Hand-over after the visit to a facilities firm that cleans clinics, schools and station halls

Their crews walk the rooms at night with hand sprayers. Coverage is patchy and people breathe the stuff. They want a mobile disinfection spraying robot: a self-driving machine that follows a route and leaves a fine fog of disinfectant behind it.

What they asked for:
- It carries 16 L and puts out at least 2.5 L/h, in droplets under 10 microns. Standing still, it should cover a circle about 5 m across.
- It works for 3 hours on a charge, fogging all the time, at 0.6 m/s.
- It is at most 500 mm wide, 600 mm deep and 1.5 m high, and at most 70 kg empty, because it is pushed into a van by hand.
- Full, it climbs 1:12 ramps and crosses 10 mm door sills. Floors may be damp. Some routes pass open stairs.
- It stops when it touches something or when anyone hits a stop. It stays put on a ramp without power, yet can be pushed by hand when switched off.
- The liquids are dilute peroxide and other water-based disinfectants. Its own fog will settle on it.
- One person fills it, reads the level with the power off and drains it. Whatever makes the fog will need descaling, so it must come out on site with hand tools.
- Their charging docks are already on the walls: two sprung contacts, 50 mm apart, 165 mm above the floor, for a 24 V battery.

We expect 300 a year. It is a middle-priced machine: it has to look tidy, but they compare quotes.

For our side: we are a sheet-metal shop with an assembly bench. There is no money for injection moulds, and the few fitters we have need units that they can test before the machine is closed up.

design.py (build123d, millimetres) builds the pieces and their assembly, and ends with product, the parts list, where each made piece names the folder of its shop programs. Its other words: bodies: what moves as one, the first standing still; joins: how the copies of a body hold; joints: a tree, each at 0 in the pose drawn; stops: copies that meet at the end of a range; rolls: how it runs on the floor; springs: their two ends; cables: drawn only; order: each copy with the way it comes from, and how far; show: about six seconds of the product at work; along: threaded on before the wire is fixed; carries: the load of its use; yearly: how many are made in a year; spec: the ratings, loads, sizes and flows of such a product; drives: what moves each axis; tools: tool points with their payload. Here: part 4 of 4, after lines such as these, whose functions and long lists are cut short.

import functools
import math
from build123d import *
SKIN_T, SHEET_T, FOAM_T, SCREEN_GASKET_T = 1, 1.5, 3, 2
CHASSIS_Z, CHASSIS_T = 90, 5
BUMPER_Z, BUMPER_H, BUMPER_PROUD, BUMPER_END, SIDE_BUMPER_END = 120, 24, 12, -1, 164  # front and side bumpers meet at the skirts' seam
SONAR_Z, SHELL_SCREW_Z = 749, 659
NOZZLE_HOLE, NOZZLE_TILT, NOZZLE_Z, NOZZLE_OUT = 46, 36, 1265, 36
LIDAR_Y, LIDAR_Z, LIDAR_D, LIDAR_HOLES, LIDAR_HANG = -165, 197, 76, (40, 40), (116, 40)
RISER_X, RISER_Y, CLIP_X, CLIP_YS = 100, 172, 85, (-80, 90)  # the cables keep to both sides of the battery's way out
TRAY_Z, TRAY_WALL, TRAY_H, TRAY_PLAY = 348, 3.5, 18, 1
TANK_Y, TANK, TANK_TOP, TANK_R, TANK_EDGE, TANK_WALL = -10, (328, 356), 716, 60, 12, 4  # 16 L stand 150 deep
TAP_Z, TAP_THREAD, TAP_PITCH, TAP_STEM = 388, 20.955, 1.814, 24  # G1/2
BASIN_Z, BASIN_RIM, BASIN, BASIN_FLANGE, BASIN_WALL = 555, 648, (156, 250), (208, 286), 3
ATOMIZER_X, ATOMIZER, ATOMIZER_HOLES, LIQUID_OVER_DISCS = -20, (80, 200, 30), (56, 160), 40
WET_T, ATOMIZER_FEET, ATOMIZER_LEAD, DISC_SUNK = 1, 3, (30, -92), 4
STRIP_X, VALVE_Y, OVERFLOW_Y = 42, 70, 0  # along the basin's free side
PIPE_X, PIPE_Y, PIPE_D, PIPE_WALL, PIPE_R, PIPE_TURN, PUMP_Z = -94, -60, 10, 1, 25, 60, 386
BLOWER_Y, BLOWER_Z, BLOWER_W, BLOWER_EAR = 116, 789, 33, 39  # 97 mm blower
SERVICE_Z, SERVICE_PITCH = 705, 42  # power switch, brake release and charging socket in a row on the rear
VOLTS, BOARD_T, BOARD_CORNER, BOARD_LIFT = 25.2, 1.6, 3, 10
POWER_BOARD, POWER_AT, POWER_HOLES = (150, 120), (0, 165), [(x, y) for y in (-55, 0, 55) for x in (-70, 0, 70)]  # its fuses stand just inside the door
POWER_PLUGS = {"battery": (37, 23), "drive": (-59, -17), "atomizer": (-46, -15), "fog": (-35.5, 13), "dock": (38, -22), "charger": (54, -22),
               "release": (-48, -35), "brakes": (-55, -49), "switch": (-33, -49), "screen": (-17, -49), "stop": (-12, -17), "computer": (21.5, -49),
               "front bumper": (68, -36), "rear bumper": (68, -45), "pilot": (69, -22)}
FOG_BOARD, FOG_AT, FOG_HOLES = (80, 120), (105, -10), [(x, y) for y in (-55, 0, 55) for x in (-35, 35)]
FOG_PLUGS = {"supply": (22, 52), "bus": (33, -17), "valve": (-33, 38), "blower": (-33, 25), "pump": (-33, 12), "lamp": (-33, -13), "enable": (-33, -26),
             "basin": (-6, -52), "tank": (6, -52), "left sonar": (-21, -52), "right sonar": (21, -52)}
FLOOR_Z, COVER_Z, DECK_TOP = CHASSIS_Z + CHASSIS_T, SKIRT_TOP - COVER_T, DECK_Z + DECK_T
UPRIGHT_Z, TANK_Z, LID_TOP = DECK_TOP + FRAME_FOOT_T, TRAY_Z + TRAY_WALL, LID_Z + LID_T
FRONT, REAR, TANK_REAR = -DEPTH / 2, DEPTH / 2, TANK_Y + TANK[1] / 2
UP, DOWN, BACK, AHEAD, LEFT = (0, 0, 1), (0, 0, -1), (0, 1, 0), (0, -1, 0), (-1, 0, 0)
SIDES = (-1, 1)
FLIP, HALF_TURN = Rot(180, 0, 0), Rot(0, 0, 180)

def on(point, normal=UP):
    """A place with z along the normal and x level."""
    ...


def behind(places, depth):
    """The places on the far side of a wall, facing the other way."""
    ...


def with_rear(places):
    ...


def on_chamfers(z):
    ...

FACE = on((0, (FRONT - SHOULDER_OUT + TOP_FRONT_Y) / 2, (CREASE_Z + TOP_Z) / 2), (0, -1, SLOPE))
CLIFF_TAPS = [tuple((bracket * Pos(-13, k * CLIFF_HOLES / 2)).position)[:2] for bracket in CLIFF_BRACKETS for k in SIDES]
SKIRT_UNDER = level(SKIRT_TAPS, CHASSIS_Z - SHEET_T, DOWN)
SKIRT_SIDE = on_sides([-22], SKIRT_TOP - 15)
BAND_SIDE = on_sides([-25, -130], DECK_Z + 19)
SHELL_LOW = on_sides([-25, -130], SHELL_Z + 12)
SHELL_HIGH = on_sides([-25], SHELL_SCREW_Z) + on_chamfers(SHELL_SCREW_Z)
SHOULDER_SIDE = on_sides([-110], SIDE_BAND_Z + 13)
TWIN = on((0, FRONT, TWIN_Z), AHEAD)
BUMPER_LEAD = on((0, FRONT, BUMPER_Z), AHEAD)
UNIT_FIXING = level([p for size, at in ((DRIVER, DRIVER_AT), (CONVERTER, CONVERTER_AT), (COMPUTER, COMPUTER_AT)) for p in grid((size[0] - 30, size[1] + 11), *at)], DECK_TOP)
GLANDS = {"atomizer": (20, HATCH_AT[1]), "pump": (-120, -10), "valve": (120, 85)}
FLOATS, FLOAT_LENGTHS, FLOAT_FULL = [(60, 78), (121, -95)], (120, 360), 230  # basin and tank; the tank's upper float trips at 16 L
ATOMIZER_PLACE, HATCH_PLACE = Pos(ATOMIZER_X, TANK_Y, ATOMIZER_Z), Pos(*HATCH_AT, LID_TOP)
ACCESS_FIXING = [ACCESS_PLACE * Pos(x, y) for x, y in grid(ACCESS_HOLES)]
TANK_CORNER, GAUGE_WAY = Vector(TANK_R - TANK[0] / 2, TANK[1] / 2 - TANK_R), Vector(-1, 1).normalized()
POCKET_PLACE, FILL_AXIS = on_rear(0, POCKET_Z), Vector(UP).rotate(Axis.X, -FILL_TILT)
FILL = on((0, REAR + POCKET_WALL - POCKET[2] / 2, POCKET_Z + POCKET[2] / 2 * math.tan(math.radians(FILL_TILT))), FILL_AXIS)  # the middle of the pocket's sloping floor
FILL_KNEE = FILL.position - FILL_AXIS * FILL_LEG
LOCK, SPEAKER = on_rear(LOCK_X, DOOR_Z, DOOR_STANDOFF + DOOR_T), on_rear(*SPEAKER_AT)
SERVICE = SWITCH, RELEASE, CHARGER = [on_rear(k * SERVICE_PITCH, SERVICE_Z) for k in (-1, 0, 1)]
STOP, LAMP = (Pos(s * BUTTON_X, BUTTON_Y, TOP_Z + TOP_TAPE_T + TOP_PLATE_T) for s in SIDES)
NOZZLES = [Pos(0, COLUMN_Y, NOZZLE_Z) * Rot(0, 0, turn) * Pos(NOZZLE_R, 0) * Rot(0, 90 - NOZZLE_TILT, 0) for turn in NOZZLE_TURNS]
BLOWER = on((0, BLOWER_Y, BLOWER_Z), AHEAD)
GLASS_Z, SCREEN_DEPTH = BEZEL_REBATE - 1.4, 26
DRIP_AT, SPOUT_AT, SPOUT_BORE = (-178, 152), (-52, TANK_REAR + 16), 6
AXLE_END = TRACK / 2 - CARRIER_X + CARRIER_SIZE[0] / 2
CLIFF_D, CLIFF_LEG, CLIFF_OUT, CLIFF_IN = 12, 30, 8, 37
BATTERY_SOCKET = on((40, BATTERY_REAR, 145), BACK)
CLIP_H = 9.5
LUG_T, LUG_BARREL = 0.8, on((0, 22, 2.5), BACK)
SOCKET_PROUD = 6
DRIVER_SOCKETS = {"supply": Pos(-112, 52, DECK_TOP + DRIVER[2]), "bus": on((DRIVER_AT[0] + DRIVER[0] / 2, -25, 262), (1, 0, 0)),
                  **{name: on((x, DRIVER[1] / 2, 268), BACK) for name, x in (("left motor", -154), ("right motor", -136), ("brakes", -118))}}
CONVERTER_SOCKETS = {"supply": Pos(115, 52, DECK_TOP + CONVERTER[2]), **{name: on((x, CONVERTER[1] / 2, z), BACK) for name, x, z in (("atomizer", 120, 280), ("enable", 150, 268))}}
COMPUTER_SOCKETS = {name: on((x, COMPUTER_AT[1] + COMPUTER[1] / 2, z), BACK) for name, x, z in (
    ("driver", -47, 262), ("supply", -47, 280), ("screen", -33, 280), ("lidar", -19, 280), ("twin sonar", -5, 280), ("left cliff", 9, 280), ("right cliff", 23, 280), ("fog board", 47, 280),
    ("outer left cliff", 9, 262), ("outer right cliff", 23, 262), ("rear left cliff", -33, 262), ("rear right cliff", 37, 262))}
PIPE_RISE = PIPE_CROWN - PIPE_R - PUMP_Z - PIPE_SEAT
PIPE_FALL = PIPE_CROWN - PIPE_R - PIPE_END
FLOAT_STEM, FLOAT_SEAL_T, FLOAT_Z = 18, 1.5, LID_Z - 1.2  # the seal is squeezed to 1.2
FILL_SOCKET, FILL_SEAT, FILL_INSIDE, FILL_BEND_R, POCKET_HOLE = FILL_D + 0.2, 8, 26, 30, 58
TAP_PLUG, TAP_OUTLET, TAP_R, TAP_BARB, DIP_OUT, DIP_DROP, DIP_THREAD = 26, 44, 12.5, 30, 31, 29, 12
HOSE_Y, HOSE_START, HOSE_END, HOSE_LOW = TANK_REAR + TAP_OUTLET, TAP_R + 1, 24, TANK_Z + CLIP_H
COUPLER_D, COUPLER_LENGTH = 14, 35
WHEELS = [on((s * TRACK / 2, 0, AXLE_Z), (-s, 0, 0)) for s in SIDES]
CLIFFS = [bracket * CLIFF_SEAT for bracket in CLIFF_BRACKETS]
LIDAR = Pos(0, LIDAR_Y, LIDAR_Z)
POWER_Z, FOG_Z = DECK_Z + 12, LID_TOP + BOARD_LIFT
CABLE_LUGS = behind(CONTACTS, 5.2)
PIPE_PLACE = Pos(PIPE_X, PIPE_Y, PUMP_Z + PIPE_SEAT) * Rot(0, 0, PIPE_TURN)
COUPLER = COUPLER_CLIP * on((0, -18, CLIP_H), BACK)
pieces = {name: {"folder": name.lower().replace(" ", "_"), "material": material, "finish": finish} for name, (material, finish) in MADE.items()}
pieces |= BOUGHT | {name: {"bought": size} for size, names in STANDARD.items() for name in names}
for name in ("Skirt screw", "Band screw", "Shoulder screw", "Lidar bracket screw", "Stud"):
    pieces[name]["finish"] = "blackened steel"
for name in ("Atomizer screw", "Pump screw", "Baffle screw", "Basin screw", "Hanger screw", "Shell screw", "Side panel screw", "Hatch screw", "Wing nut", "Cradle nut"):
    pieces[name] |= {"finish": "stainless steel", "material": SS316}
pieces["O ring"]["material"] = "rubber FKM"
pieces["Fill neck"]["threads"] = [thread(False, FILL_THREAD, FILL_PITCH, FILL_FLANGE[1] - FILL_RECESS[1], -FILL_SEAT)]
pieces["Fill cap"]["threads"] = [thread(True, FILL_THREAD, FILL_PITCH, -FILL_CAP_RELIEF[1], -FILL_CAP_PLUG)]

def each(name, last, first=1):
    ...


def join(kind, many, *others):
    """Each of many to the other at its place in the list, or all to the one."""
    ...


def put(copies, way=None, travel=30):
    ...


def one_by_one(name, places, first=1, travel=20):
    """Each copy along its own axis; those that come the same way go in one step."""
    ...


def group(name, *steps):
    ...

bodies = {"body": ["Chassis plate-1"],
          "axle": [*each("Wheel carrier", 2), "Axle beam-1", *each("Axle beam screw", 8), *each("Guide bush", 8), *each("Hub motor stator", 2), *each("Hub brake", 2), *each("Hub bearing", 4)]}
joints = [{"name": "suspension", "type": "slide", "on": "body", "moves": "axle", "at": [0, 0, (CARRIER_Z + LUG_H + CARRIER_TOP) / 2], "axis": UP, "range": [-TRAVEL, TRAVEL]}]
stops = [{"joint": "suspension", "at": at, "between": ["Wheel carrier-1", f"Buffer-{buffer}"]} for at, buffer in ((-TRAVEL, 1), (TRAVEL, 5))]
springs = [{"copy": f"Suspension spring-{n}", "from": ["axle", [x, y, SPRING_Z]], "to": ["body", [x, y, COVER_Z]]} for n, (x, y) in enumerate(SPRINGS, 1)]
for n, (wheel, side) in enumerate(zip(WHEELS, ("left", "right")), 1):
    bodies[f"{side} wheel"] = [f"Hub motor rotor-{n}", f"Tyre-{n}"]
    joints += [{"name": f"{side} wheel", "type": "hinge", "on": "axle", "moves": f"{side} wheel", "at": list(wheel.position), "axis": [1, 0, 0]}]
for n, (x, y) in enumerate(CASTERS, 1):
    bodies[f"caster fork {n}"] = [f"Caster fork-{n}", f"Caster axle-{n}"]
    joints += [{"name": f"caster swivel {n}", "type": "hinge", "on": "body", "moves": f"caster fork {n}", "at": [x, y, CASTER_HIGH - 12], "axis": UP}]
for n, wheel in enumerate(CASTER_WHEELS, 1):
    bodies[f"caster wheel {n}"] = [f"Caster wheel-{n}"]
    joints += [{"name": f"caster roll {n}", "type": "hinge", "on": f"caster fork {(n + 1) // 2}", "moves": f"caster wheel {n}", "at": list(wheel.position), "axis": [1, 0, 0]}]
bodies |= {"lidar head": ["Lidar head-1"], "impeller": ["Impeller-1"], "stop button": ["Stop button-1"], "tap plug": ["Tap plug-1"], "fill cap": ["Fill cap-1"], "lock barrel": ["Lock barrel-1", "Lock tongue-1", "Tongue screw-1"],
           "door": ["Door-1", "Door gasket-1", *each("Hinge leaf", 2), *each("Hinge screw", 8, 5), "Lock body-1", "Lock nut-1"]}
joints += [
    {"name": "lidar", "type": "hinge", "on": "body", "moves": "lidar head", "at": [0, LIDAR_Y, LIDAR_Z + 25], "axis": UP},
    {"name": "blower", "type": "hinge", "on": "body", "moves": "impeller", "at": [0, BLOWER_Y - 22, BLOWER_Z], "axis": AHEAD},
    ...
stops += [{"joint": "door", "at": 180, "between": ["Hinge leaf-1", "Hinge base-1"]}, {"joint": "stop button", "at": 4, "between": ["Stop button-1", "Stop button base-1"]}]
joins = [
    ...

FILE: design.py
    # MIG fillets on the frame; the column's two seams are TIG welded and ground flush
    *join("weld", each("Upright", 4), *each("Frame foot", 4)), *join("weld", each("Upright", 4), "Frame ring-1"),
    *join("weld", each("Upright", 4), *(f"Rail-{n}" for n in (1, 1, 2, 2))), *join("weld", each("Tie", 2), "Rail-1"), *join("weld", each("Tie", 2), "Rail-2"),
    ["Column half-1", "Column half-2", "weld"],
    # solvent cement
    ["Overflow-1", "Basin-1", "glue"], ["Tray spout-1", "Drip tray-1", "glue"], ["Fog socket-1", "Tank lid-1", "glue"], ["Blower plate-1", "Tank lid-1", "glue"],
    ["Inlet duct-1", "Blower plate-1", "glue"], ["Fog tube-1", "Fog socket-2", "glue"], ["Fill bend-1", "Fill neck-1", "glue"], ["Fill neck-1", "Fill pocket-1", "glue"],
    *join("glue", each("Nozzle", 3) + ["Fog socket-2", "Head cap-1"], "Head bowl-1"),
    # retaining compound
    *join("glue", each("Guide bush", 8), *(f"Wheel carrier-{n}" for n in (1, 1, 2, 2))),
    # polyurethane adhesive sealant, in an unbroken bead, so that what settles on the robot runs off outside; it fills the foot's gap round the column to the brim
    *join("glue", each("Column half", 2), "Head bowl-1"), *join("glue", each("Column half", 2) + ["Collar-1"], "Column foot-1"),
    *join("glue", ["Collar-1", "Bezel-1"], "Shoulder-1"), *join("glue", ["Fill pocket-1", "Gauge pane-1"], "Rear shell-1"),
    # adhesive tape
    ["Bumper-1", "Front skirt-1", "glue"], ["Rear bumper-1", "Rear skirt-1", "glue"], *join("glue", each("Side bumper", 2), "Rear skirt-1"), *join("glue", each("Battery pad", 2), *each("Battery strap", 2)),
    ["Lid gasket-1", "Tank lid-1", "glue"], ["Blower gasket-1", "Tank lid-1", "glue"], ["Duct seal-1", "Rear shell-1", "glue"], ["Door gasket-1", "Door-1", "glue"],
    *join("glue", each("Cable clip", 4), "Base cover-1"), ["Hose clip-1", "Drip tray-1", "glue"], ["Cap seal-1", "Fill neck-1", "glue"],
    ["Screen gasket-1", "Bezel-1", "glue"], ["Top tape-1", "Shoulder-1", "glue"], ["Top plate-1", "Top tape-1", "glue"], ["Warning sign-1", "Top plate-1", "glue"],
    *join("glue", ["Hatch gasket-1", "Socket clip-1"], "Tank lid-1"), ["Side gasket-1", "Side panel-1", "glue"],
]

FACE_IN = list(-Plane(FACE).z_dir)
order = [
    put("Chassis plate-1"), put(each("Caster block", 4), DOWN),
    *(put([*(f"Caster {part}-{n}" for part in ("plate", "fork", "axle")), *each("Caster wheel", 2 * n, 2 * n - 1)], DOWN) for n in range(1, 5)), put(each("Caster screw", 16), DOWN),
    put(each("Deck post", 4) + each("Guide post", 4), UP), put(each("Deck post washer", 4), DOWN), put(each("Deck post screw", 4) + each("Guide post screw", 4), DOWN), put(each("Buffer", 4), UP, 125),
    *(step for n in (1, 2) for step in (
        group(f"carrier {n}", put(f"Wheel carrier-{n}"), put(each("Guide bush", 2 * n, 2 * n - 1), UP, 35), put(each("Guide bush", 2 * n + 4, 2 * n + 3), DOWN, 65)), put(f"@carrier {n}", UP, 140),
        put([f"Hub motor stator-{n}", f"Hub brake-{n}", *each("Hub bearing", 2 * n, 2 * n - 1), f"Hub motor rotor-{n}", f"Tyre-{n}"], DOWN, 170))),
    put("Axle beam-1", DOWN, 80), put(each("Axle beam screw", 8), DOWN), put(each("Suspension spring", 4), UP, 65), put(each("Buffer", 8, 5), UP),
    *(step for n, place in enumerate(CLIFFS, 1) for step in (
        group(f"cliff sensor {n}", put(f"Cliff sensor-{n}"), *one_by_one("Cliff sensor nut", [place * FLIP], n + len(CLIFFS), 45), *one_by_one("Cliff bracket", [place], n, 45), *one_by_one("Cliff sensor nut", [place], n)),
        put(f"@cliff sensor {n}", UP))),
    put(each("Cliff bracket screw", len(CLIFF_TAPS)), UP),
    put("Battery tray-1", UP),
    *(step for n in (1, 2) for step in (group(f"strap {n}", put(f"Battery strap-{n}"), put(f"Battery pad-{n}", DOWN)), put(f"@strap {n}", UP, 120))),
    put(each("Strap screw", 4), UP),
    group("lidar", put("Lidar bracket-1"), put(each("Lidar bracket nut", 4), DOWN), put(["Lidar base-1", "Lidar head-1"], UP), put(each("Lidar screw", 4), DOWN)),
    group("base cover", put("Base cover-1"), *one_by_one("Cover nut", behind(with_rear(SKIRT_SIDE), 0)), put(each("Trunk grommet", 2), UP), put(each("Cable clip", 4), DOWN), put("@lidar", DOWN, 40), put(each("Lidar bracket screw", 4), UP)),
    put("@base cover", UP, 70), put(each("Guide post screw", 8, 5), UP),
    put("Battery-1", BACK, 360), group("keeper", put("Battery keeper-1"), put(each("Keeper nut", 2), UP)), put("@keeper", BACK, 95), put(each("Keeper screw", 2), DOWN),
    group("front skirt", put("Front skirt-1"), put(each("Stud", 2), AHEAD), put("Twin sonar-1", BACK), put(each("Stud nut", 2), BACK), put("Bumper-1", AHEAD, 260)),
    group("contacts", put("Contact block-1"), put(each("Charging contact", 2), BACK), put(each("Contact nut", 2), AHEAD)),
    group("rear skirt", put("Rear skirt-1"), put(each("Contact block nut", 2), AHEAD), put("@contacts", BACK), put(each("Contact block screw", 2), BACK),
          put(each("Cable lug", 2), AHEAD), put(each("Contact nut", 4, 3), AHEAD), put("Rear bumper-1", BACK, 110),
          put("Side bumper-1", LEFT), put("Side bumper-2", (1, 0, 0))),
    put("@front skirt", AHEAD, 250), put("@rear skirt", BACK, 250), *one_by_one("Skirt screw", with_rear(SKIRT_UNDER + SKIRT_SIDE)),
    group("deck", put("Deck-1"), *one_by_one("Deck nut", behind(with_rear(BAND_SIDE + SHELL_LOW) + UNIT_FIXING, 0)), put(each("Standoff", 9), DOWN), put(each("Deck grommet", 2), UP),
          put(["Power board-1", "Wheel driver-1", "Atomizer supply-1", "Navigation computer-1"], UP, 60), put(each("Board screw", 9) + each("Unit screw", 12), UP)),
    put("@deck", UP),
    group("frame", put("Rail-1"), put(each("Tie", 2), BACK), put("Rail-2", BACK), put(["Upright-1", "Upright-3"], (-1, 0, 0)), put(["Upright-2", "Upright-4"], (1, 0, 0)),
          put(each("Frame foot", 4), DOWN), put("Frame ring-1", UP), *one_by_one("Ring nut", behind(with_rear(SHELL_HIGH), 0), travel=8), put(each("Lid nut", 8), DOWN), put(each("Trunk grommet", 4, 3), UP)),
    put("@frame", UP, 70), put(each("Deck post washer", 8, 5), UP), put(each("Deck post screw", 8, 5), UP),
    group("tray", put("Drip tray-1"), put("Tray spout-1", DOWN), put("Hose clip-1", UP)), put("@tray", BACK, 440),
    put("Tank-1", UP, 340), put("Fill boot-1", BACK),
    group("gauge", put([*each("Gauge elbow", 2), "Gauge tube-1"]), put(each("Gauge seal", 2), -GAUGE_WAY)), put("@gauge", GAUGE_WAY), put(each("Gauge nut", 2), -GAUGE_WAY),
    group("tap", put(["Drain tap-1", "Tap plug-1"]), put("Tap seal-1", AHEAD)), put("@tap", BACK), put("Tap nut-1", AHEAD), put("Dip elbow-1", AHEAD),
    group("hose", put("Drain hose-1"), put("Hose clamp-1", (-1, 0, 0), 12)), put("@hose", (1, 0, 0), 18),
    group("strut", put("Pump strut-1"), put("Pump-1", (-1, 0, 0)), put(each("Pump screw", 2), (1, 0, 0))),
    group("basin", put("Basin-1"), put("Drain valve-1", DOWN), put("Valve nut-1", UP, 100), put("Overflow-1", UP, 110), put("Atomizer cradle-1", UP, 100), put("@strut", DOWN),
          put(each("Atomizer screw", 4), UP), put(each("Cradle nut", 4), DOWN), put("Atomizer-1", UP, 100), put(each("Basin hanger", 4), UP), put(each("Basin screw", 4), DOWN), put("Feed pipe-1", UP, 250)),
    group("fog unit", put("Tank lid-1"), put("Blower plate-1", UP), put("Inlet duct-1", BACK), put("Blower gasket-1", UP),
          put(["Blower case-1", "Impeller-1"], UP, 110), put(each("Blower screw", 2), AHEAD, 47), put("Fog socket-1", UP), put("O ring-1", UP),
          put(each("Hatch screw", 2), DOWN, 40), put(["Hatch gasket-1", "Socket clip-1"], UP), put("Hatch cover-1", UP), put(each("Wing nut", 2), UP), put(["Atomizer socket-1", "Atomizer plug-1"], AHEAD),
          put(["Large gland-1", *each("Small gland", 2), *each("Board pillar", 6)], UP),
          put("Fog board-1", UP), put(each("Board screw", 15, 10), UP), put(each("Float seal", 2), DOWN), put(["Basin float-1", "Tank float-1", "Splash plate-1", "Baffle-1", "Lid gasket-1"], DOWN), put(each("Baffle screw", 6), DOWN),
          put("@basin", DOWN, 360), put(each("Hanger washer", 4), UP), put(each("Hanger screw", 4), UP)),
    put(each("Lid washer", 8), UP), put(each("Lid spacer", 8), UP), put("@fog unit", UP, 380), put(each("Lid washer", 16, 9), UP), put(each("Lid screw", 8), UP, 80),
    put("Band-1", AHEAD, 250), put("Band-2", BACK, 250), *one_by_one("Band screw", with_rear(BAND_SIDE)),
    group("front shell", put("Front shell-1"), *one_by_one("Shell nut", behind(SHOULDER_SIDE, 0)), *one_by_one("Side panel nut", behind(ACCESS_FIXING, 0)),
          *one_by_one("Sonar", on_chamfers(SONAR_Z), travel=30), *one_by_one("Sonar nut", behind(on_chamfers(SONAR_Z), 0), travel=30)),
    group("door", put("Door-1"), put("Door gasket-1", AHEAD), put(["Lock body-1", "Lock barrel-1"], BACK), put("Lock nut-1", AHEAD),
          *(put([f"Hinge base-{n}", f"Hinge leaf-{n}"], BACK) for n in (1, 2)), put(each("Hinge screw", 8, 5), AHEAD)),
    group("rear shell", put("Rear shell-1"), *one_by_one("Shell nut", behind([HALF_TURN * p for p in SHOULDER_SIDE], 0), 3), put(each("Stud", 4, 3), BACK),
          put(["Speaker-1", "Duct seal-1"], AHEAD), put(each("Stud nut", 4, 3), AHEAD), put(["Power switch-1", "Brake release-1", "Charging socket-1"], BACK, 40), put(each("Panel nut", 3), AHEAD, 40),
          put("Gauge pane-1", -GAUGE_WAY), put("Fill pocket-1", BACK, 70), put("Fill neck-1", FILL_AXIS, 90), put("Cap seal-1", FILL_AXIS, 90), put("Fill bend-1", -FILL_AXIS),
          put("@door", BACK), put(each("Hinge screw", 4), AHEAD), put("Lock tongue-1", AHEAD), put("Tongue screw-1", AHEAD)),
    put("@front shell", AHEAD, 250), put("@rear shell", BACK, 250), *one_by_one("Shell screw", with_rear(SHELL_LOW + SHELL_HIGH)), put("Fill cap-1", FILL_AXIS, 80),
    group("side panel", put("Side panel-1"), put("Side gasket-1", (1, 0, 0))), put("@side panel", LEFT), put(each("Side panel screw", 4), LEFT),
    group("head", put("Head bowl-1"), put("Fog socket-2", DOWN), *one_by_one("Nozzle", NOZZLES, travel=50), put("Head cap-1", UP)),
    group("column", put("Column half-1"), put("Column half-2", BACK), put(each("Column nut", 4), UP, 230), put("@head", UP, 60)),
    group("bezel", put("Bezel-1"), put(each("Bezel insert", 4) + ["Screen gasket-1"], FACE_IN)),
    group("shoulder", put("Shoulder-1"), put("Top tape-1", UP), put("Top plate-1", UP), put("Warning sign-1", UP), put("@bezel", [-v for v in FACE_IN]), put(["Screen computer-1", "Screen panel-1"], FACE_IN), put(each("Screen screw", 4), FACE_IN),
          put(["Stop button base-1", "Stop button-1"], UP, 50), put(["Lamp base-1", "Lamp dome-1"], UP), put(each("Panel nut", 5, 4), DOWN, 50),
          put("Collar-1", UP), put("Column foot-1", UP), put("@column", UP), put(each("Column screw", 4), DOWN, 50), put("Fog tube-1", DOWN, 430)),
    put("@shoulder", UP, 190), *one_by_one("Shoulder screw", with_rear(SHOULDER_SIDE)),
]


def cable(d, colour, *corners, starts_on=None):
    """Straight runs through the corners, with bends of 3.4 diameters. starts_on: the body that holds it up to the end of its first bend."""
    corners = [Vector(c) for c in corners]
    ways = [(b - a).normalized() for a, b in zip(corners, corners[1:])]
    points = [(corners[0], ways[0])]
    for corner, before, after in zip(corners[1:], ways, ways[1:]):
        back = 3.4 * d * math.tan(math.radians(before.get_angle(after) / 2))
        points += [(corner - before * back, before), (corner + after * back, after)]
    points.append((corners[-1], ways[-1]))
    return {"d": d, "finish": f"{colour} rubber", "through": [[starts_on if starts_on and k < 3 else "body", list(p), list(way)] for k, (p, way) in enumerate(points)]}


def out_of(place, length):
    """The first two corners of a cable that leaves along the place's z."""
    return [place.position, (place * Pos(0, 0, length)).position]


def into(place, length):
    return out_of(place, length)[::-1]


def upright(xy, *heights):
    return [(*xy, z) for z in heights]


def down_to(plug, z):
    return into(plug, z - plug.position.Z)


POWER = {name: Pos(POWER_AT[0] + x, POWER_AT[1] + y, POWER_Z + BOARD_T) for name, (x, y) in POWER_PLUGS.items()}
FOG = {name: Pos(FOG_AT[0] + x, FOG_AT[1] + y, FOG_Z + BOARD_T) for name, (x, y) in FOG_PLUGS.items()}
DRIVE, BOOST, BRAIN = ({name: place * Pos(0, 0, SOCKET_PROUD) for name, place in unit.items()} for unit in (DRIVER_SOCKETS, CONVERTER_SOCKETS, COMPUTER_SOCKETS))
PANEL = {name: FACE * Pos(x, 10, -SCREEN_DEPTH) * FLIP for name, x in (("supply", -65), ("network", -52), ("speaker", 52))}
AXLE_MOUTHS = [wheel * Pos(0, 0, AXLE_END) for wheel in WHEELS]
SONAR_BACKS, CLIFF_BACKS, BUMPER_LEADS = behind(on_chamfers(SONAR_Z), 22), behind(CLIFFS, CLIFF_IN), behind(with_rear([BUMPER_LEAD]), 0)
SERVICE_BACKS = behind([SWITCH, RELEASE], 34) + behind([CHARGER], 30)
LUG_ENDS = [lug * LUG_BARREL for lug in CABLE_LUGS]
RED, BLUE, GREY = "#b3261e", "#2458a6", "#7d858b"


def clipped(x, z, *ys):
    """Corners on the line through the clips under the base cover, at x, and z off its middle."""
    return [(x, y, COVER_Z - CLIP_H + z) for y in ys]


# Rails, all from the 25.2 V 50 Ah battery through its 30 A fuse and the power board:
#   wheels     25.2 V, 20 A fuse, behind the stop relays K1 and K2 -> wheel driver -> both hub motors, with their Hall sensors and encoders
#   atomizer   25.2 V, 15 A fuse, behind the stop relays -> step-up converter -> 48 V 4.2 A -> in-line connector on the lid -> atomizer
#   fog        25.2 V, 5 A fuse, behind the stop relays -> 12 V 3 A converter on the fog board -> pump, blower, valve
#   precharge  from behind K1, through K4 and 6.8 ohm -> those three rails; K2 closes once they stand at 0.87 of the battery
#   brakes     25.2 V 0.5 A, from the fog rail through K3, or from the battery while the release button is held -> wheel driver's plugs -> both motor leads
#              K3 closes only while the driver's servo-on output, on the fifth core of the brakes' lead, says that both motors hold
#   logic      25.2 V, 5 A fuse, behind the power switch -> computer, screen, all bumpers, the charger's pilot, and the relays' coils through the stop button's two contacts
#   12 V 0.5 A second converter on the fog board, from the logic rail -> lamp, the two sonars, and 5 V for controller, bus, floats and the step-up converter's enable input
#   5 V 2 A    the computer's own -> lidar, twin sonar and the six cliff sensors
#   charging   12 A from dock contacts or charging socket -> an ideal diode each -> 15 A fuse -> battery, with the robot on, off or flat
# At full fog it draws 325 W: atomizer 215, travel 35, fog board 26, computer 24, screen 13, brakes 12. Nine tenths of the battery's 1260 Wh last 3.5 h.
# At the last tenth the power board cuts off all but the brake release.
# The computer reads lidar, twin sonar and cliff sensors, runs the wheel driver by CAN and the fog board and sonars by RS485. The screen drives the speaker.
# Stop button, any bumper, the charger's plug, the power switch or a flat battery drop the relays: wheels, atomizer, pump and blower lose their supply,
# and the brakes' springs hold the wheels. After a bump the computer mutes the edge that is pressed, for 8 s at most, and backs off.
# It works at 0.6 m/s, or 0.3 where the route is marked as beside open stairs, and stops within 130 of a cliff sensor's warning. Near what lidar or sonars see, and whenever it backs, it crawls at 0.1 m/s and stops in 8.
# The sight gauge shows the level with the robot on or off; lamp and speaker tell when 16 L are in.
# Leads to skirts, rear shell and shoulder hang in a bight
cables = [
    # base, up the right riser
    cable(8, RED, *out_of(BATTERY_SOCKET * Pos(0, 0, SOCKET_PROUD), 34), (101, 225, 135), *upright((101, 180), 165, 312), *down_to(POWER["battery"], 312)),
    cable(4, RED, *out_of(LUG_ENDS[1], 29), (128, 212, 114), *upright((111, 168), 114, 312), *down_to(POWER["dock"] * Pos(0, 2.5), 312)),
    cable(4, "black", *out_of(LUG_ENDS[0], 37), (118, 216, 106), *upright((105, 163), 106, 306), *down_to(POWER["dock"] * Pos(0, -2.5), 306)),
    cable(6, "black", *out_of(AXLE_MOUTHS[1], 25), (71.5, 0, 125), (78, -32, 160), (CLIP_X, 0, 198), *clipped(CLIP_X, -3.5, 105), *upright((93, 167), 178, 268), (86, 96, 268),
          *into(DRIVE["right motor"], 25), starts_on="axle"),
    cable(3, "black", *out_of(BUMPER_LEADS[1], 22), (-62, 220, 140), (-50, 220, 192), (60, 220, 192), *upright((89, 178), 192, 300), *down_to(POWER["rear bumper"], 300)),
    cable(3, "black", *out_of(BUMPER_LEADS[0], 85), (-70, -150, 106), (-60, -124, 106), (92, -128, 112), *clipped(CLIP_X + 2.5, 3.6, -112, 110), *upright((98, 159), 194, 294),
          *down_to(POWER["front bumper"], 294)),
    cable(3, GREY, *out_of(CLIFF_BACKS[1], 20), *clipped(CLIP_X - 2.5, 3.6, -125, 110), *upright((86, 171), 198, 287), (84, 100, 287), *into(BRAIN["right cliff"], 100)),
    cable(3, GREY, *out_of(CLIFF_BACKS[3], 20), *clipped(CLIP_X + 5, -0.6, -104, 110), *upright((104, 157.5), 192, 274), (88, 92, 274), *into(BRAIN["outer right cliff"], 80)),
    cable(3, GREY, *out_of(CLIFF_BACKS[4], 20), *upright((110, 161), 150, 256), (90, 88, 256), *into(BRAIN["rear right cliff"], 70)),
    # outside, from the rear bumper's ends to the side bumpers
    *(cable(3, "black", (s * 190.2, 186.2, BUMPER_Z), (s * 206, 170.4, BUMPER_Z), (s * 206, SIDE_BUMPER_END, BUMPER_Z)) for s in SIDES),
    # base, up the left riser
    cable(6, "black", *out_of(AXLE_MOUTHS[0], 25), (-71.5, 0, 125), (-78, -32, 160), (-CLIP_X, 0, 198), *clipped(-CLIP_X, -3.5, 105), *upright((-110, 166), 172, 268),
          *into(DRIVE["left motor"], 75), starts_on="axle"),
    cable(4, GREY, *out_of(LIDAR * on((-LIDAR_D / 2 * 0.6, LIDAR_D / 2 * 0.8, 7), (-0.6, 0.8, 0)), 16), *clipped(-CLIP_X + 2.5, 3.6, -114, 110), *upright((-88, 167), 196, 277),
          (-82, 100, 277), *into(BRAIN["lidar"], 80)),
    cable(4, GREY, *out_of(TWIN * Pos(0, 0, -SHEET_T - 14) * FLIP, 30), (65, -170, 125), (30, -130, 135), (-80, -150, 150), *clipped(-CLIP_X - 2.5, 3.6, -120, 110), *upright((-94, 162), 194, 284),
          (-86, 104, 284), *into(BRAIN["twin sonar"], 100)),
    cable(3, GREY, *out_of(CLIFF_BACKS[0], 20), *clipped(-CLIP_X + 5, -0.6, -124, 110), *upright((-100, 168), 188, 290), (-88, 108, 290), (0, 70, 290), *into(BRAIN["left cliff"], 80)),
    cable(3, GREY, *out_of(CLIFF_BACKS[2], 20), *clipped(-CLIP_X - 5, -0.6, -104, 110), *upright((-101, 159), 192, 262), (-82, 96, 262), *into(BRAIN["outer left cliff"], 80)),
    cable(3, GREY, *out_of(CLIFF_BACKS[5], 20), *upright((-87, 177), 150, 256), (-80, 164, 256), (-80, 88, 256), *into(BRAIN["rear left cliff"], 70)),
    # deck
    cable(7, RED, *out_of(POWER["drive"], 53.4), *into(DRIVE["supply"], 27)),
    cable(6, RED, *out_of(POWER["atomizer"], 63.4), *into(BOOST["supply"], 23)),
    cable(4, RED, *out_of(POWER["brakes"], 42), (-118, 85, 299), *into(DRIVE["brakes"], 14)),
    cable(6, RED, *out_of(POWER["computer"], 42), (-47, 30, 299), (-47, -5, 293), *into(BRAIN["supply"], 22)),
    cable(4, BLUE, *out_of(BRAIN["driver"], 34), DRIVE["bus"].position),
    # left trunk
    cable(5, BLUE, *out_of(BRAIN["screen"], 40), (-30, 20, 319), *upright((-99, 196), 319, 905), (-52, 40, 905), (-52, -130, 905), *into(PANEL["network"], 25)),
    cable(4, RED, *out_of(POWER["release"], 67), *upright((-96, 204), 324, 765), *upright((-136, 190), 765, 715), *into(SERVICE_BACKS[1], 16)),
    cable(4, RED, *out_of(POWER["switch"], 74), *upright((-90, 208), 331, 778), *upright((-148, 190), 778, 698), *into(SERVICE_BACKS[0], 16)),
    cable(4, RED, *out_of(POWER["screen"], 81), *upright((-83, 202), 338, 895), (-65, -135, 895), *into(PANEL["supply"], 22)),
    cable(4, "#d9b400", *out_of(POWER["stop"], 79), (-36, 198, 336), *upright((-82, 213), 336, 800), (-125, 205, 800), (-170, 150, 795), (-175, 10, 790), (-138, 10, 800),
          *into(STOP * Pos(0, 0, -45) * FLIP, 45)),
    # right trunk
    cable(5, RED, *out_of(POWER["fog"], 69), *upright((82, 198), 326, 792), *into(FOG["supply"], 44)),
    cable(4, BLUE, *out_of(BRAIN["fog board"], 45), (80, 5, 280), *upright((80, 210), 280, 804), *into(FOG["bus"], 56)),
    cable(5, RED, *out_of(POWER["charger"], 36), *upright((90, 209), 293, 770), *upright((136, 190), 770, SERVICE_Z), *into(SERVICE_BACKS[2], 20)),
    cable(3, GREY, *out_of(POWER["pilot"], 30), *upright((89, 217), 287, 760), *upright((130, 228), 760, 690), (66, 226, 690), (66, 196, 695), *into(Pos(0, 0, -6) * SERVICE_BACKS[2], 14)),
    cable(4, GREY, *out_of(BOOST["enable"], 110), *upright((97, 214), 268, 816), (125, 175, 816), (100, -36, 816), *into(FOG["enable"], 68)),
    cable(7, "black", *out_of(BOOST["atomizer"], 60), (134, 176, 290), *upright((98, 198), 310, 848), (COUPLER.position.X, 140, 848), *into(COUPLER * Pos(0, 0, COUPLER_LENGTH), 110)),
    # on the lid; the atomizer's lead has a turn of slack under the hatch, so that the cover is laid aside first
    cable(7, "black", *out_of(COUPLER * FLIP * Pos(0, 0, COUPLER_LENGTH), 30), (-60, -125, 805), *upright(GLANDS["atomizer"], 805, 700), (-50, -112, 694), (-50, -50, 684),
          (10, -48, 674), *into(ATOMIZER_PLACE * Pos(*ATOMIZER_LEAD, ATOMIZER[2]), 72)),
    cable(4, "black", *out_of(FOG["valve"], 36), *upright(GLANDS["valve"], 784, 600), *into(on((STRIP_X + 39, VALVE_Y, BASIN_Z - 16), (1, 0, 0)), 32)),
    cable(4, "black", *out_of(FOG["pump"], 32), (45, -26, 780), (-60, -26, 780), *upright(GLANDS["pump"], 780, 470), (PIPE_X, 30, 430), *into(on((PIPE_X, PIPE_Y + 54, PUMP_Z), BACK), 36)),
    cable(4, "black", *out_of(FOG["blower"], 56), *into(BLOWER * Pos(28, 15, BLOWER_W), 20)),
    cable(4, GREY, *out_of(FOG["lamp"], 45), (120, -150, 810), (178, -130, 810), (178, 40, 790), (165, 180, 830), *into(LAMP * Pos(0, 0, -20) * FLIP, 50)),
    cable(4, GREY, *out_of(FOG["basin"], 46), *upright(FLOATS[0], 794, FLOAT_Z + FLOAT_STEM)),
    cable(4, GREY, *out_of(FOG["tank"], 30), *upright(FLOATS[1], 778, FLOAT_Z + FLOAT_STEM)),
    cable(4, GREY, *out_of(FOG["left sonar"], 30), (84, -172, 755), *into(SONAR_BACKS[0], 25)),
    cable(4, GREY, *out_of(FOG["right sonar"], 30), (138, -115, 769), *into(SONAR_BACKS[1], 35)),
    cable(4, GREY, *out_of(PANEL["speaker"], 30), (165, -120, 870), (150, 25, 880), (65, -45, 870), (62, 100, 850), *into(SPEAKER * Pos(0, 0, -SKIN_T - 20) * FLIP, 50)),
    cable(11, "#dfe6e6", *upright(SPOUT_AT, TRAY_Z - 14, 310), *upright((-101, 181), 275, 190), *upright(DRIP_AT, 130, CHASSIS_Z - 5)),
]

product = {
    "name": "Mobile disinfection spraying robot",
    "yearly": 300,
    "pieces": pieces,
    "bodies": bodies,
    "joins": joins,
    "joints": joints,
    "stops": stops,
    "springs": springs,
    "cables": cables,
    "order": order,
    "drives": [
        *({"joint": f"{side} wheel", "by": [f"Hub motor stator-{n}", f"Hub motor rotor-{n}"], "rated": 5, "peak": 12, "speed": 700, "brake": True} for n, side in ((1, "left"), (2, "right"))),
        {"joint": "lidar", "by": ["Lidar base-1", "Lidar head-1"], "rated": 0.01, "peak": 0.02, "speed": 3600},
        {"joint": "blower", "by": ["Blower case-1", "Impeller-1"], "rated": 0.02, "peak": 0.04, "speed": 18000},
    ],
    "rolls": {"along": AHEAD, "wheels": [["left wheel", "Tyre-1"], ["right wheel", "Tyre-2"], *([f"caster roll {n}", f"Caster wheel-{n}"] for n in range(1, 9))]},
    "tools": [{"on": "Tank-1", "at": [0, TANK_Y, TANK_Z + 75], "payload_kg": 16}],
    "carries": [{"on": ["Tank-1"], "newtons": 210}],  # filled past its full signal, up to the neck's lip
    "show": [
        {"light": True, "seconds": 0.5},
        {"move": {"roll": 900, "lidar": 1440, "blower": 2880}, "seconds": 2.5, "steady": True},
        {"move": {"suspension": 10, "lidar": 1800, "blower": 3600}, "seconds": 0.5},
        {"move": {"suspension": 0, "lidar": 2160, "blower": 4320, **{f"caster swivel {n}": 180 for n in range(1, 5)}}, "seconds": 1},
        {"move": {"roll": 0, "lidar": 3600, "blower": 7200}, "seconds": 2.5, "steady": True},
    ],
    "spec": {"size": [424, None, 1331], "grams": 54000, "volts": VOLTS, "watts": 325, "run_hours": 3, "flows": [
        {"of": "air", "in": [0, REAR - 12, BLOWER_Z], "out": list((NOZZLES[0] * Pos(0, 0, NOZZLE_OUT - 4)).position), "bore": 10},
        {"of": "water", "in": list((FILL * Pos(0, 0, -FILL_SEAT - 4)).position), "out": [0, TANK_REAR - FILL_INSIDE + 3, FILL_KNEE.Z], "bore": 30},
        {"of": "water", "in": [PIPE_X, PIPE_Y, PUMP_Z - 23], "out": list((PIPE_PLACE * Pos(2 * PIPE_R, 0, PIPE_RISE - PIPE_FALL + 3)).position), "bore": 7},
        {"of": "water", "in": [0, TANK_REAR - DIP_OUT, TAP_Z - DIP_DROP + 3], "out": [HOSE_END - 3, HOSE_Y, HOSE_LOW], "open": {"drain tap": 90}, "shut": {"drain tap": 0}, "bore": 8}]},
}
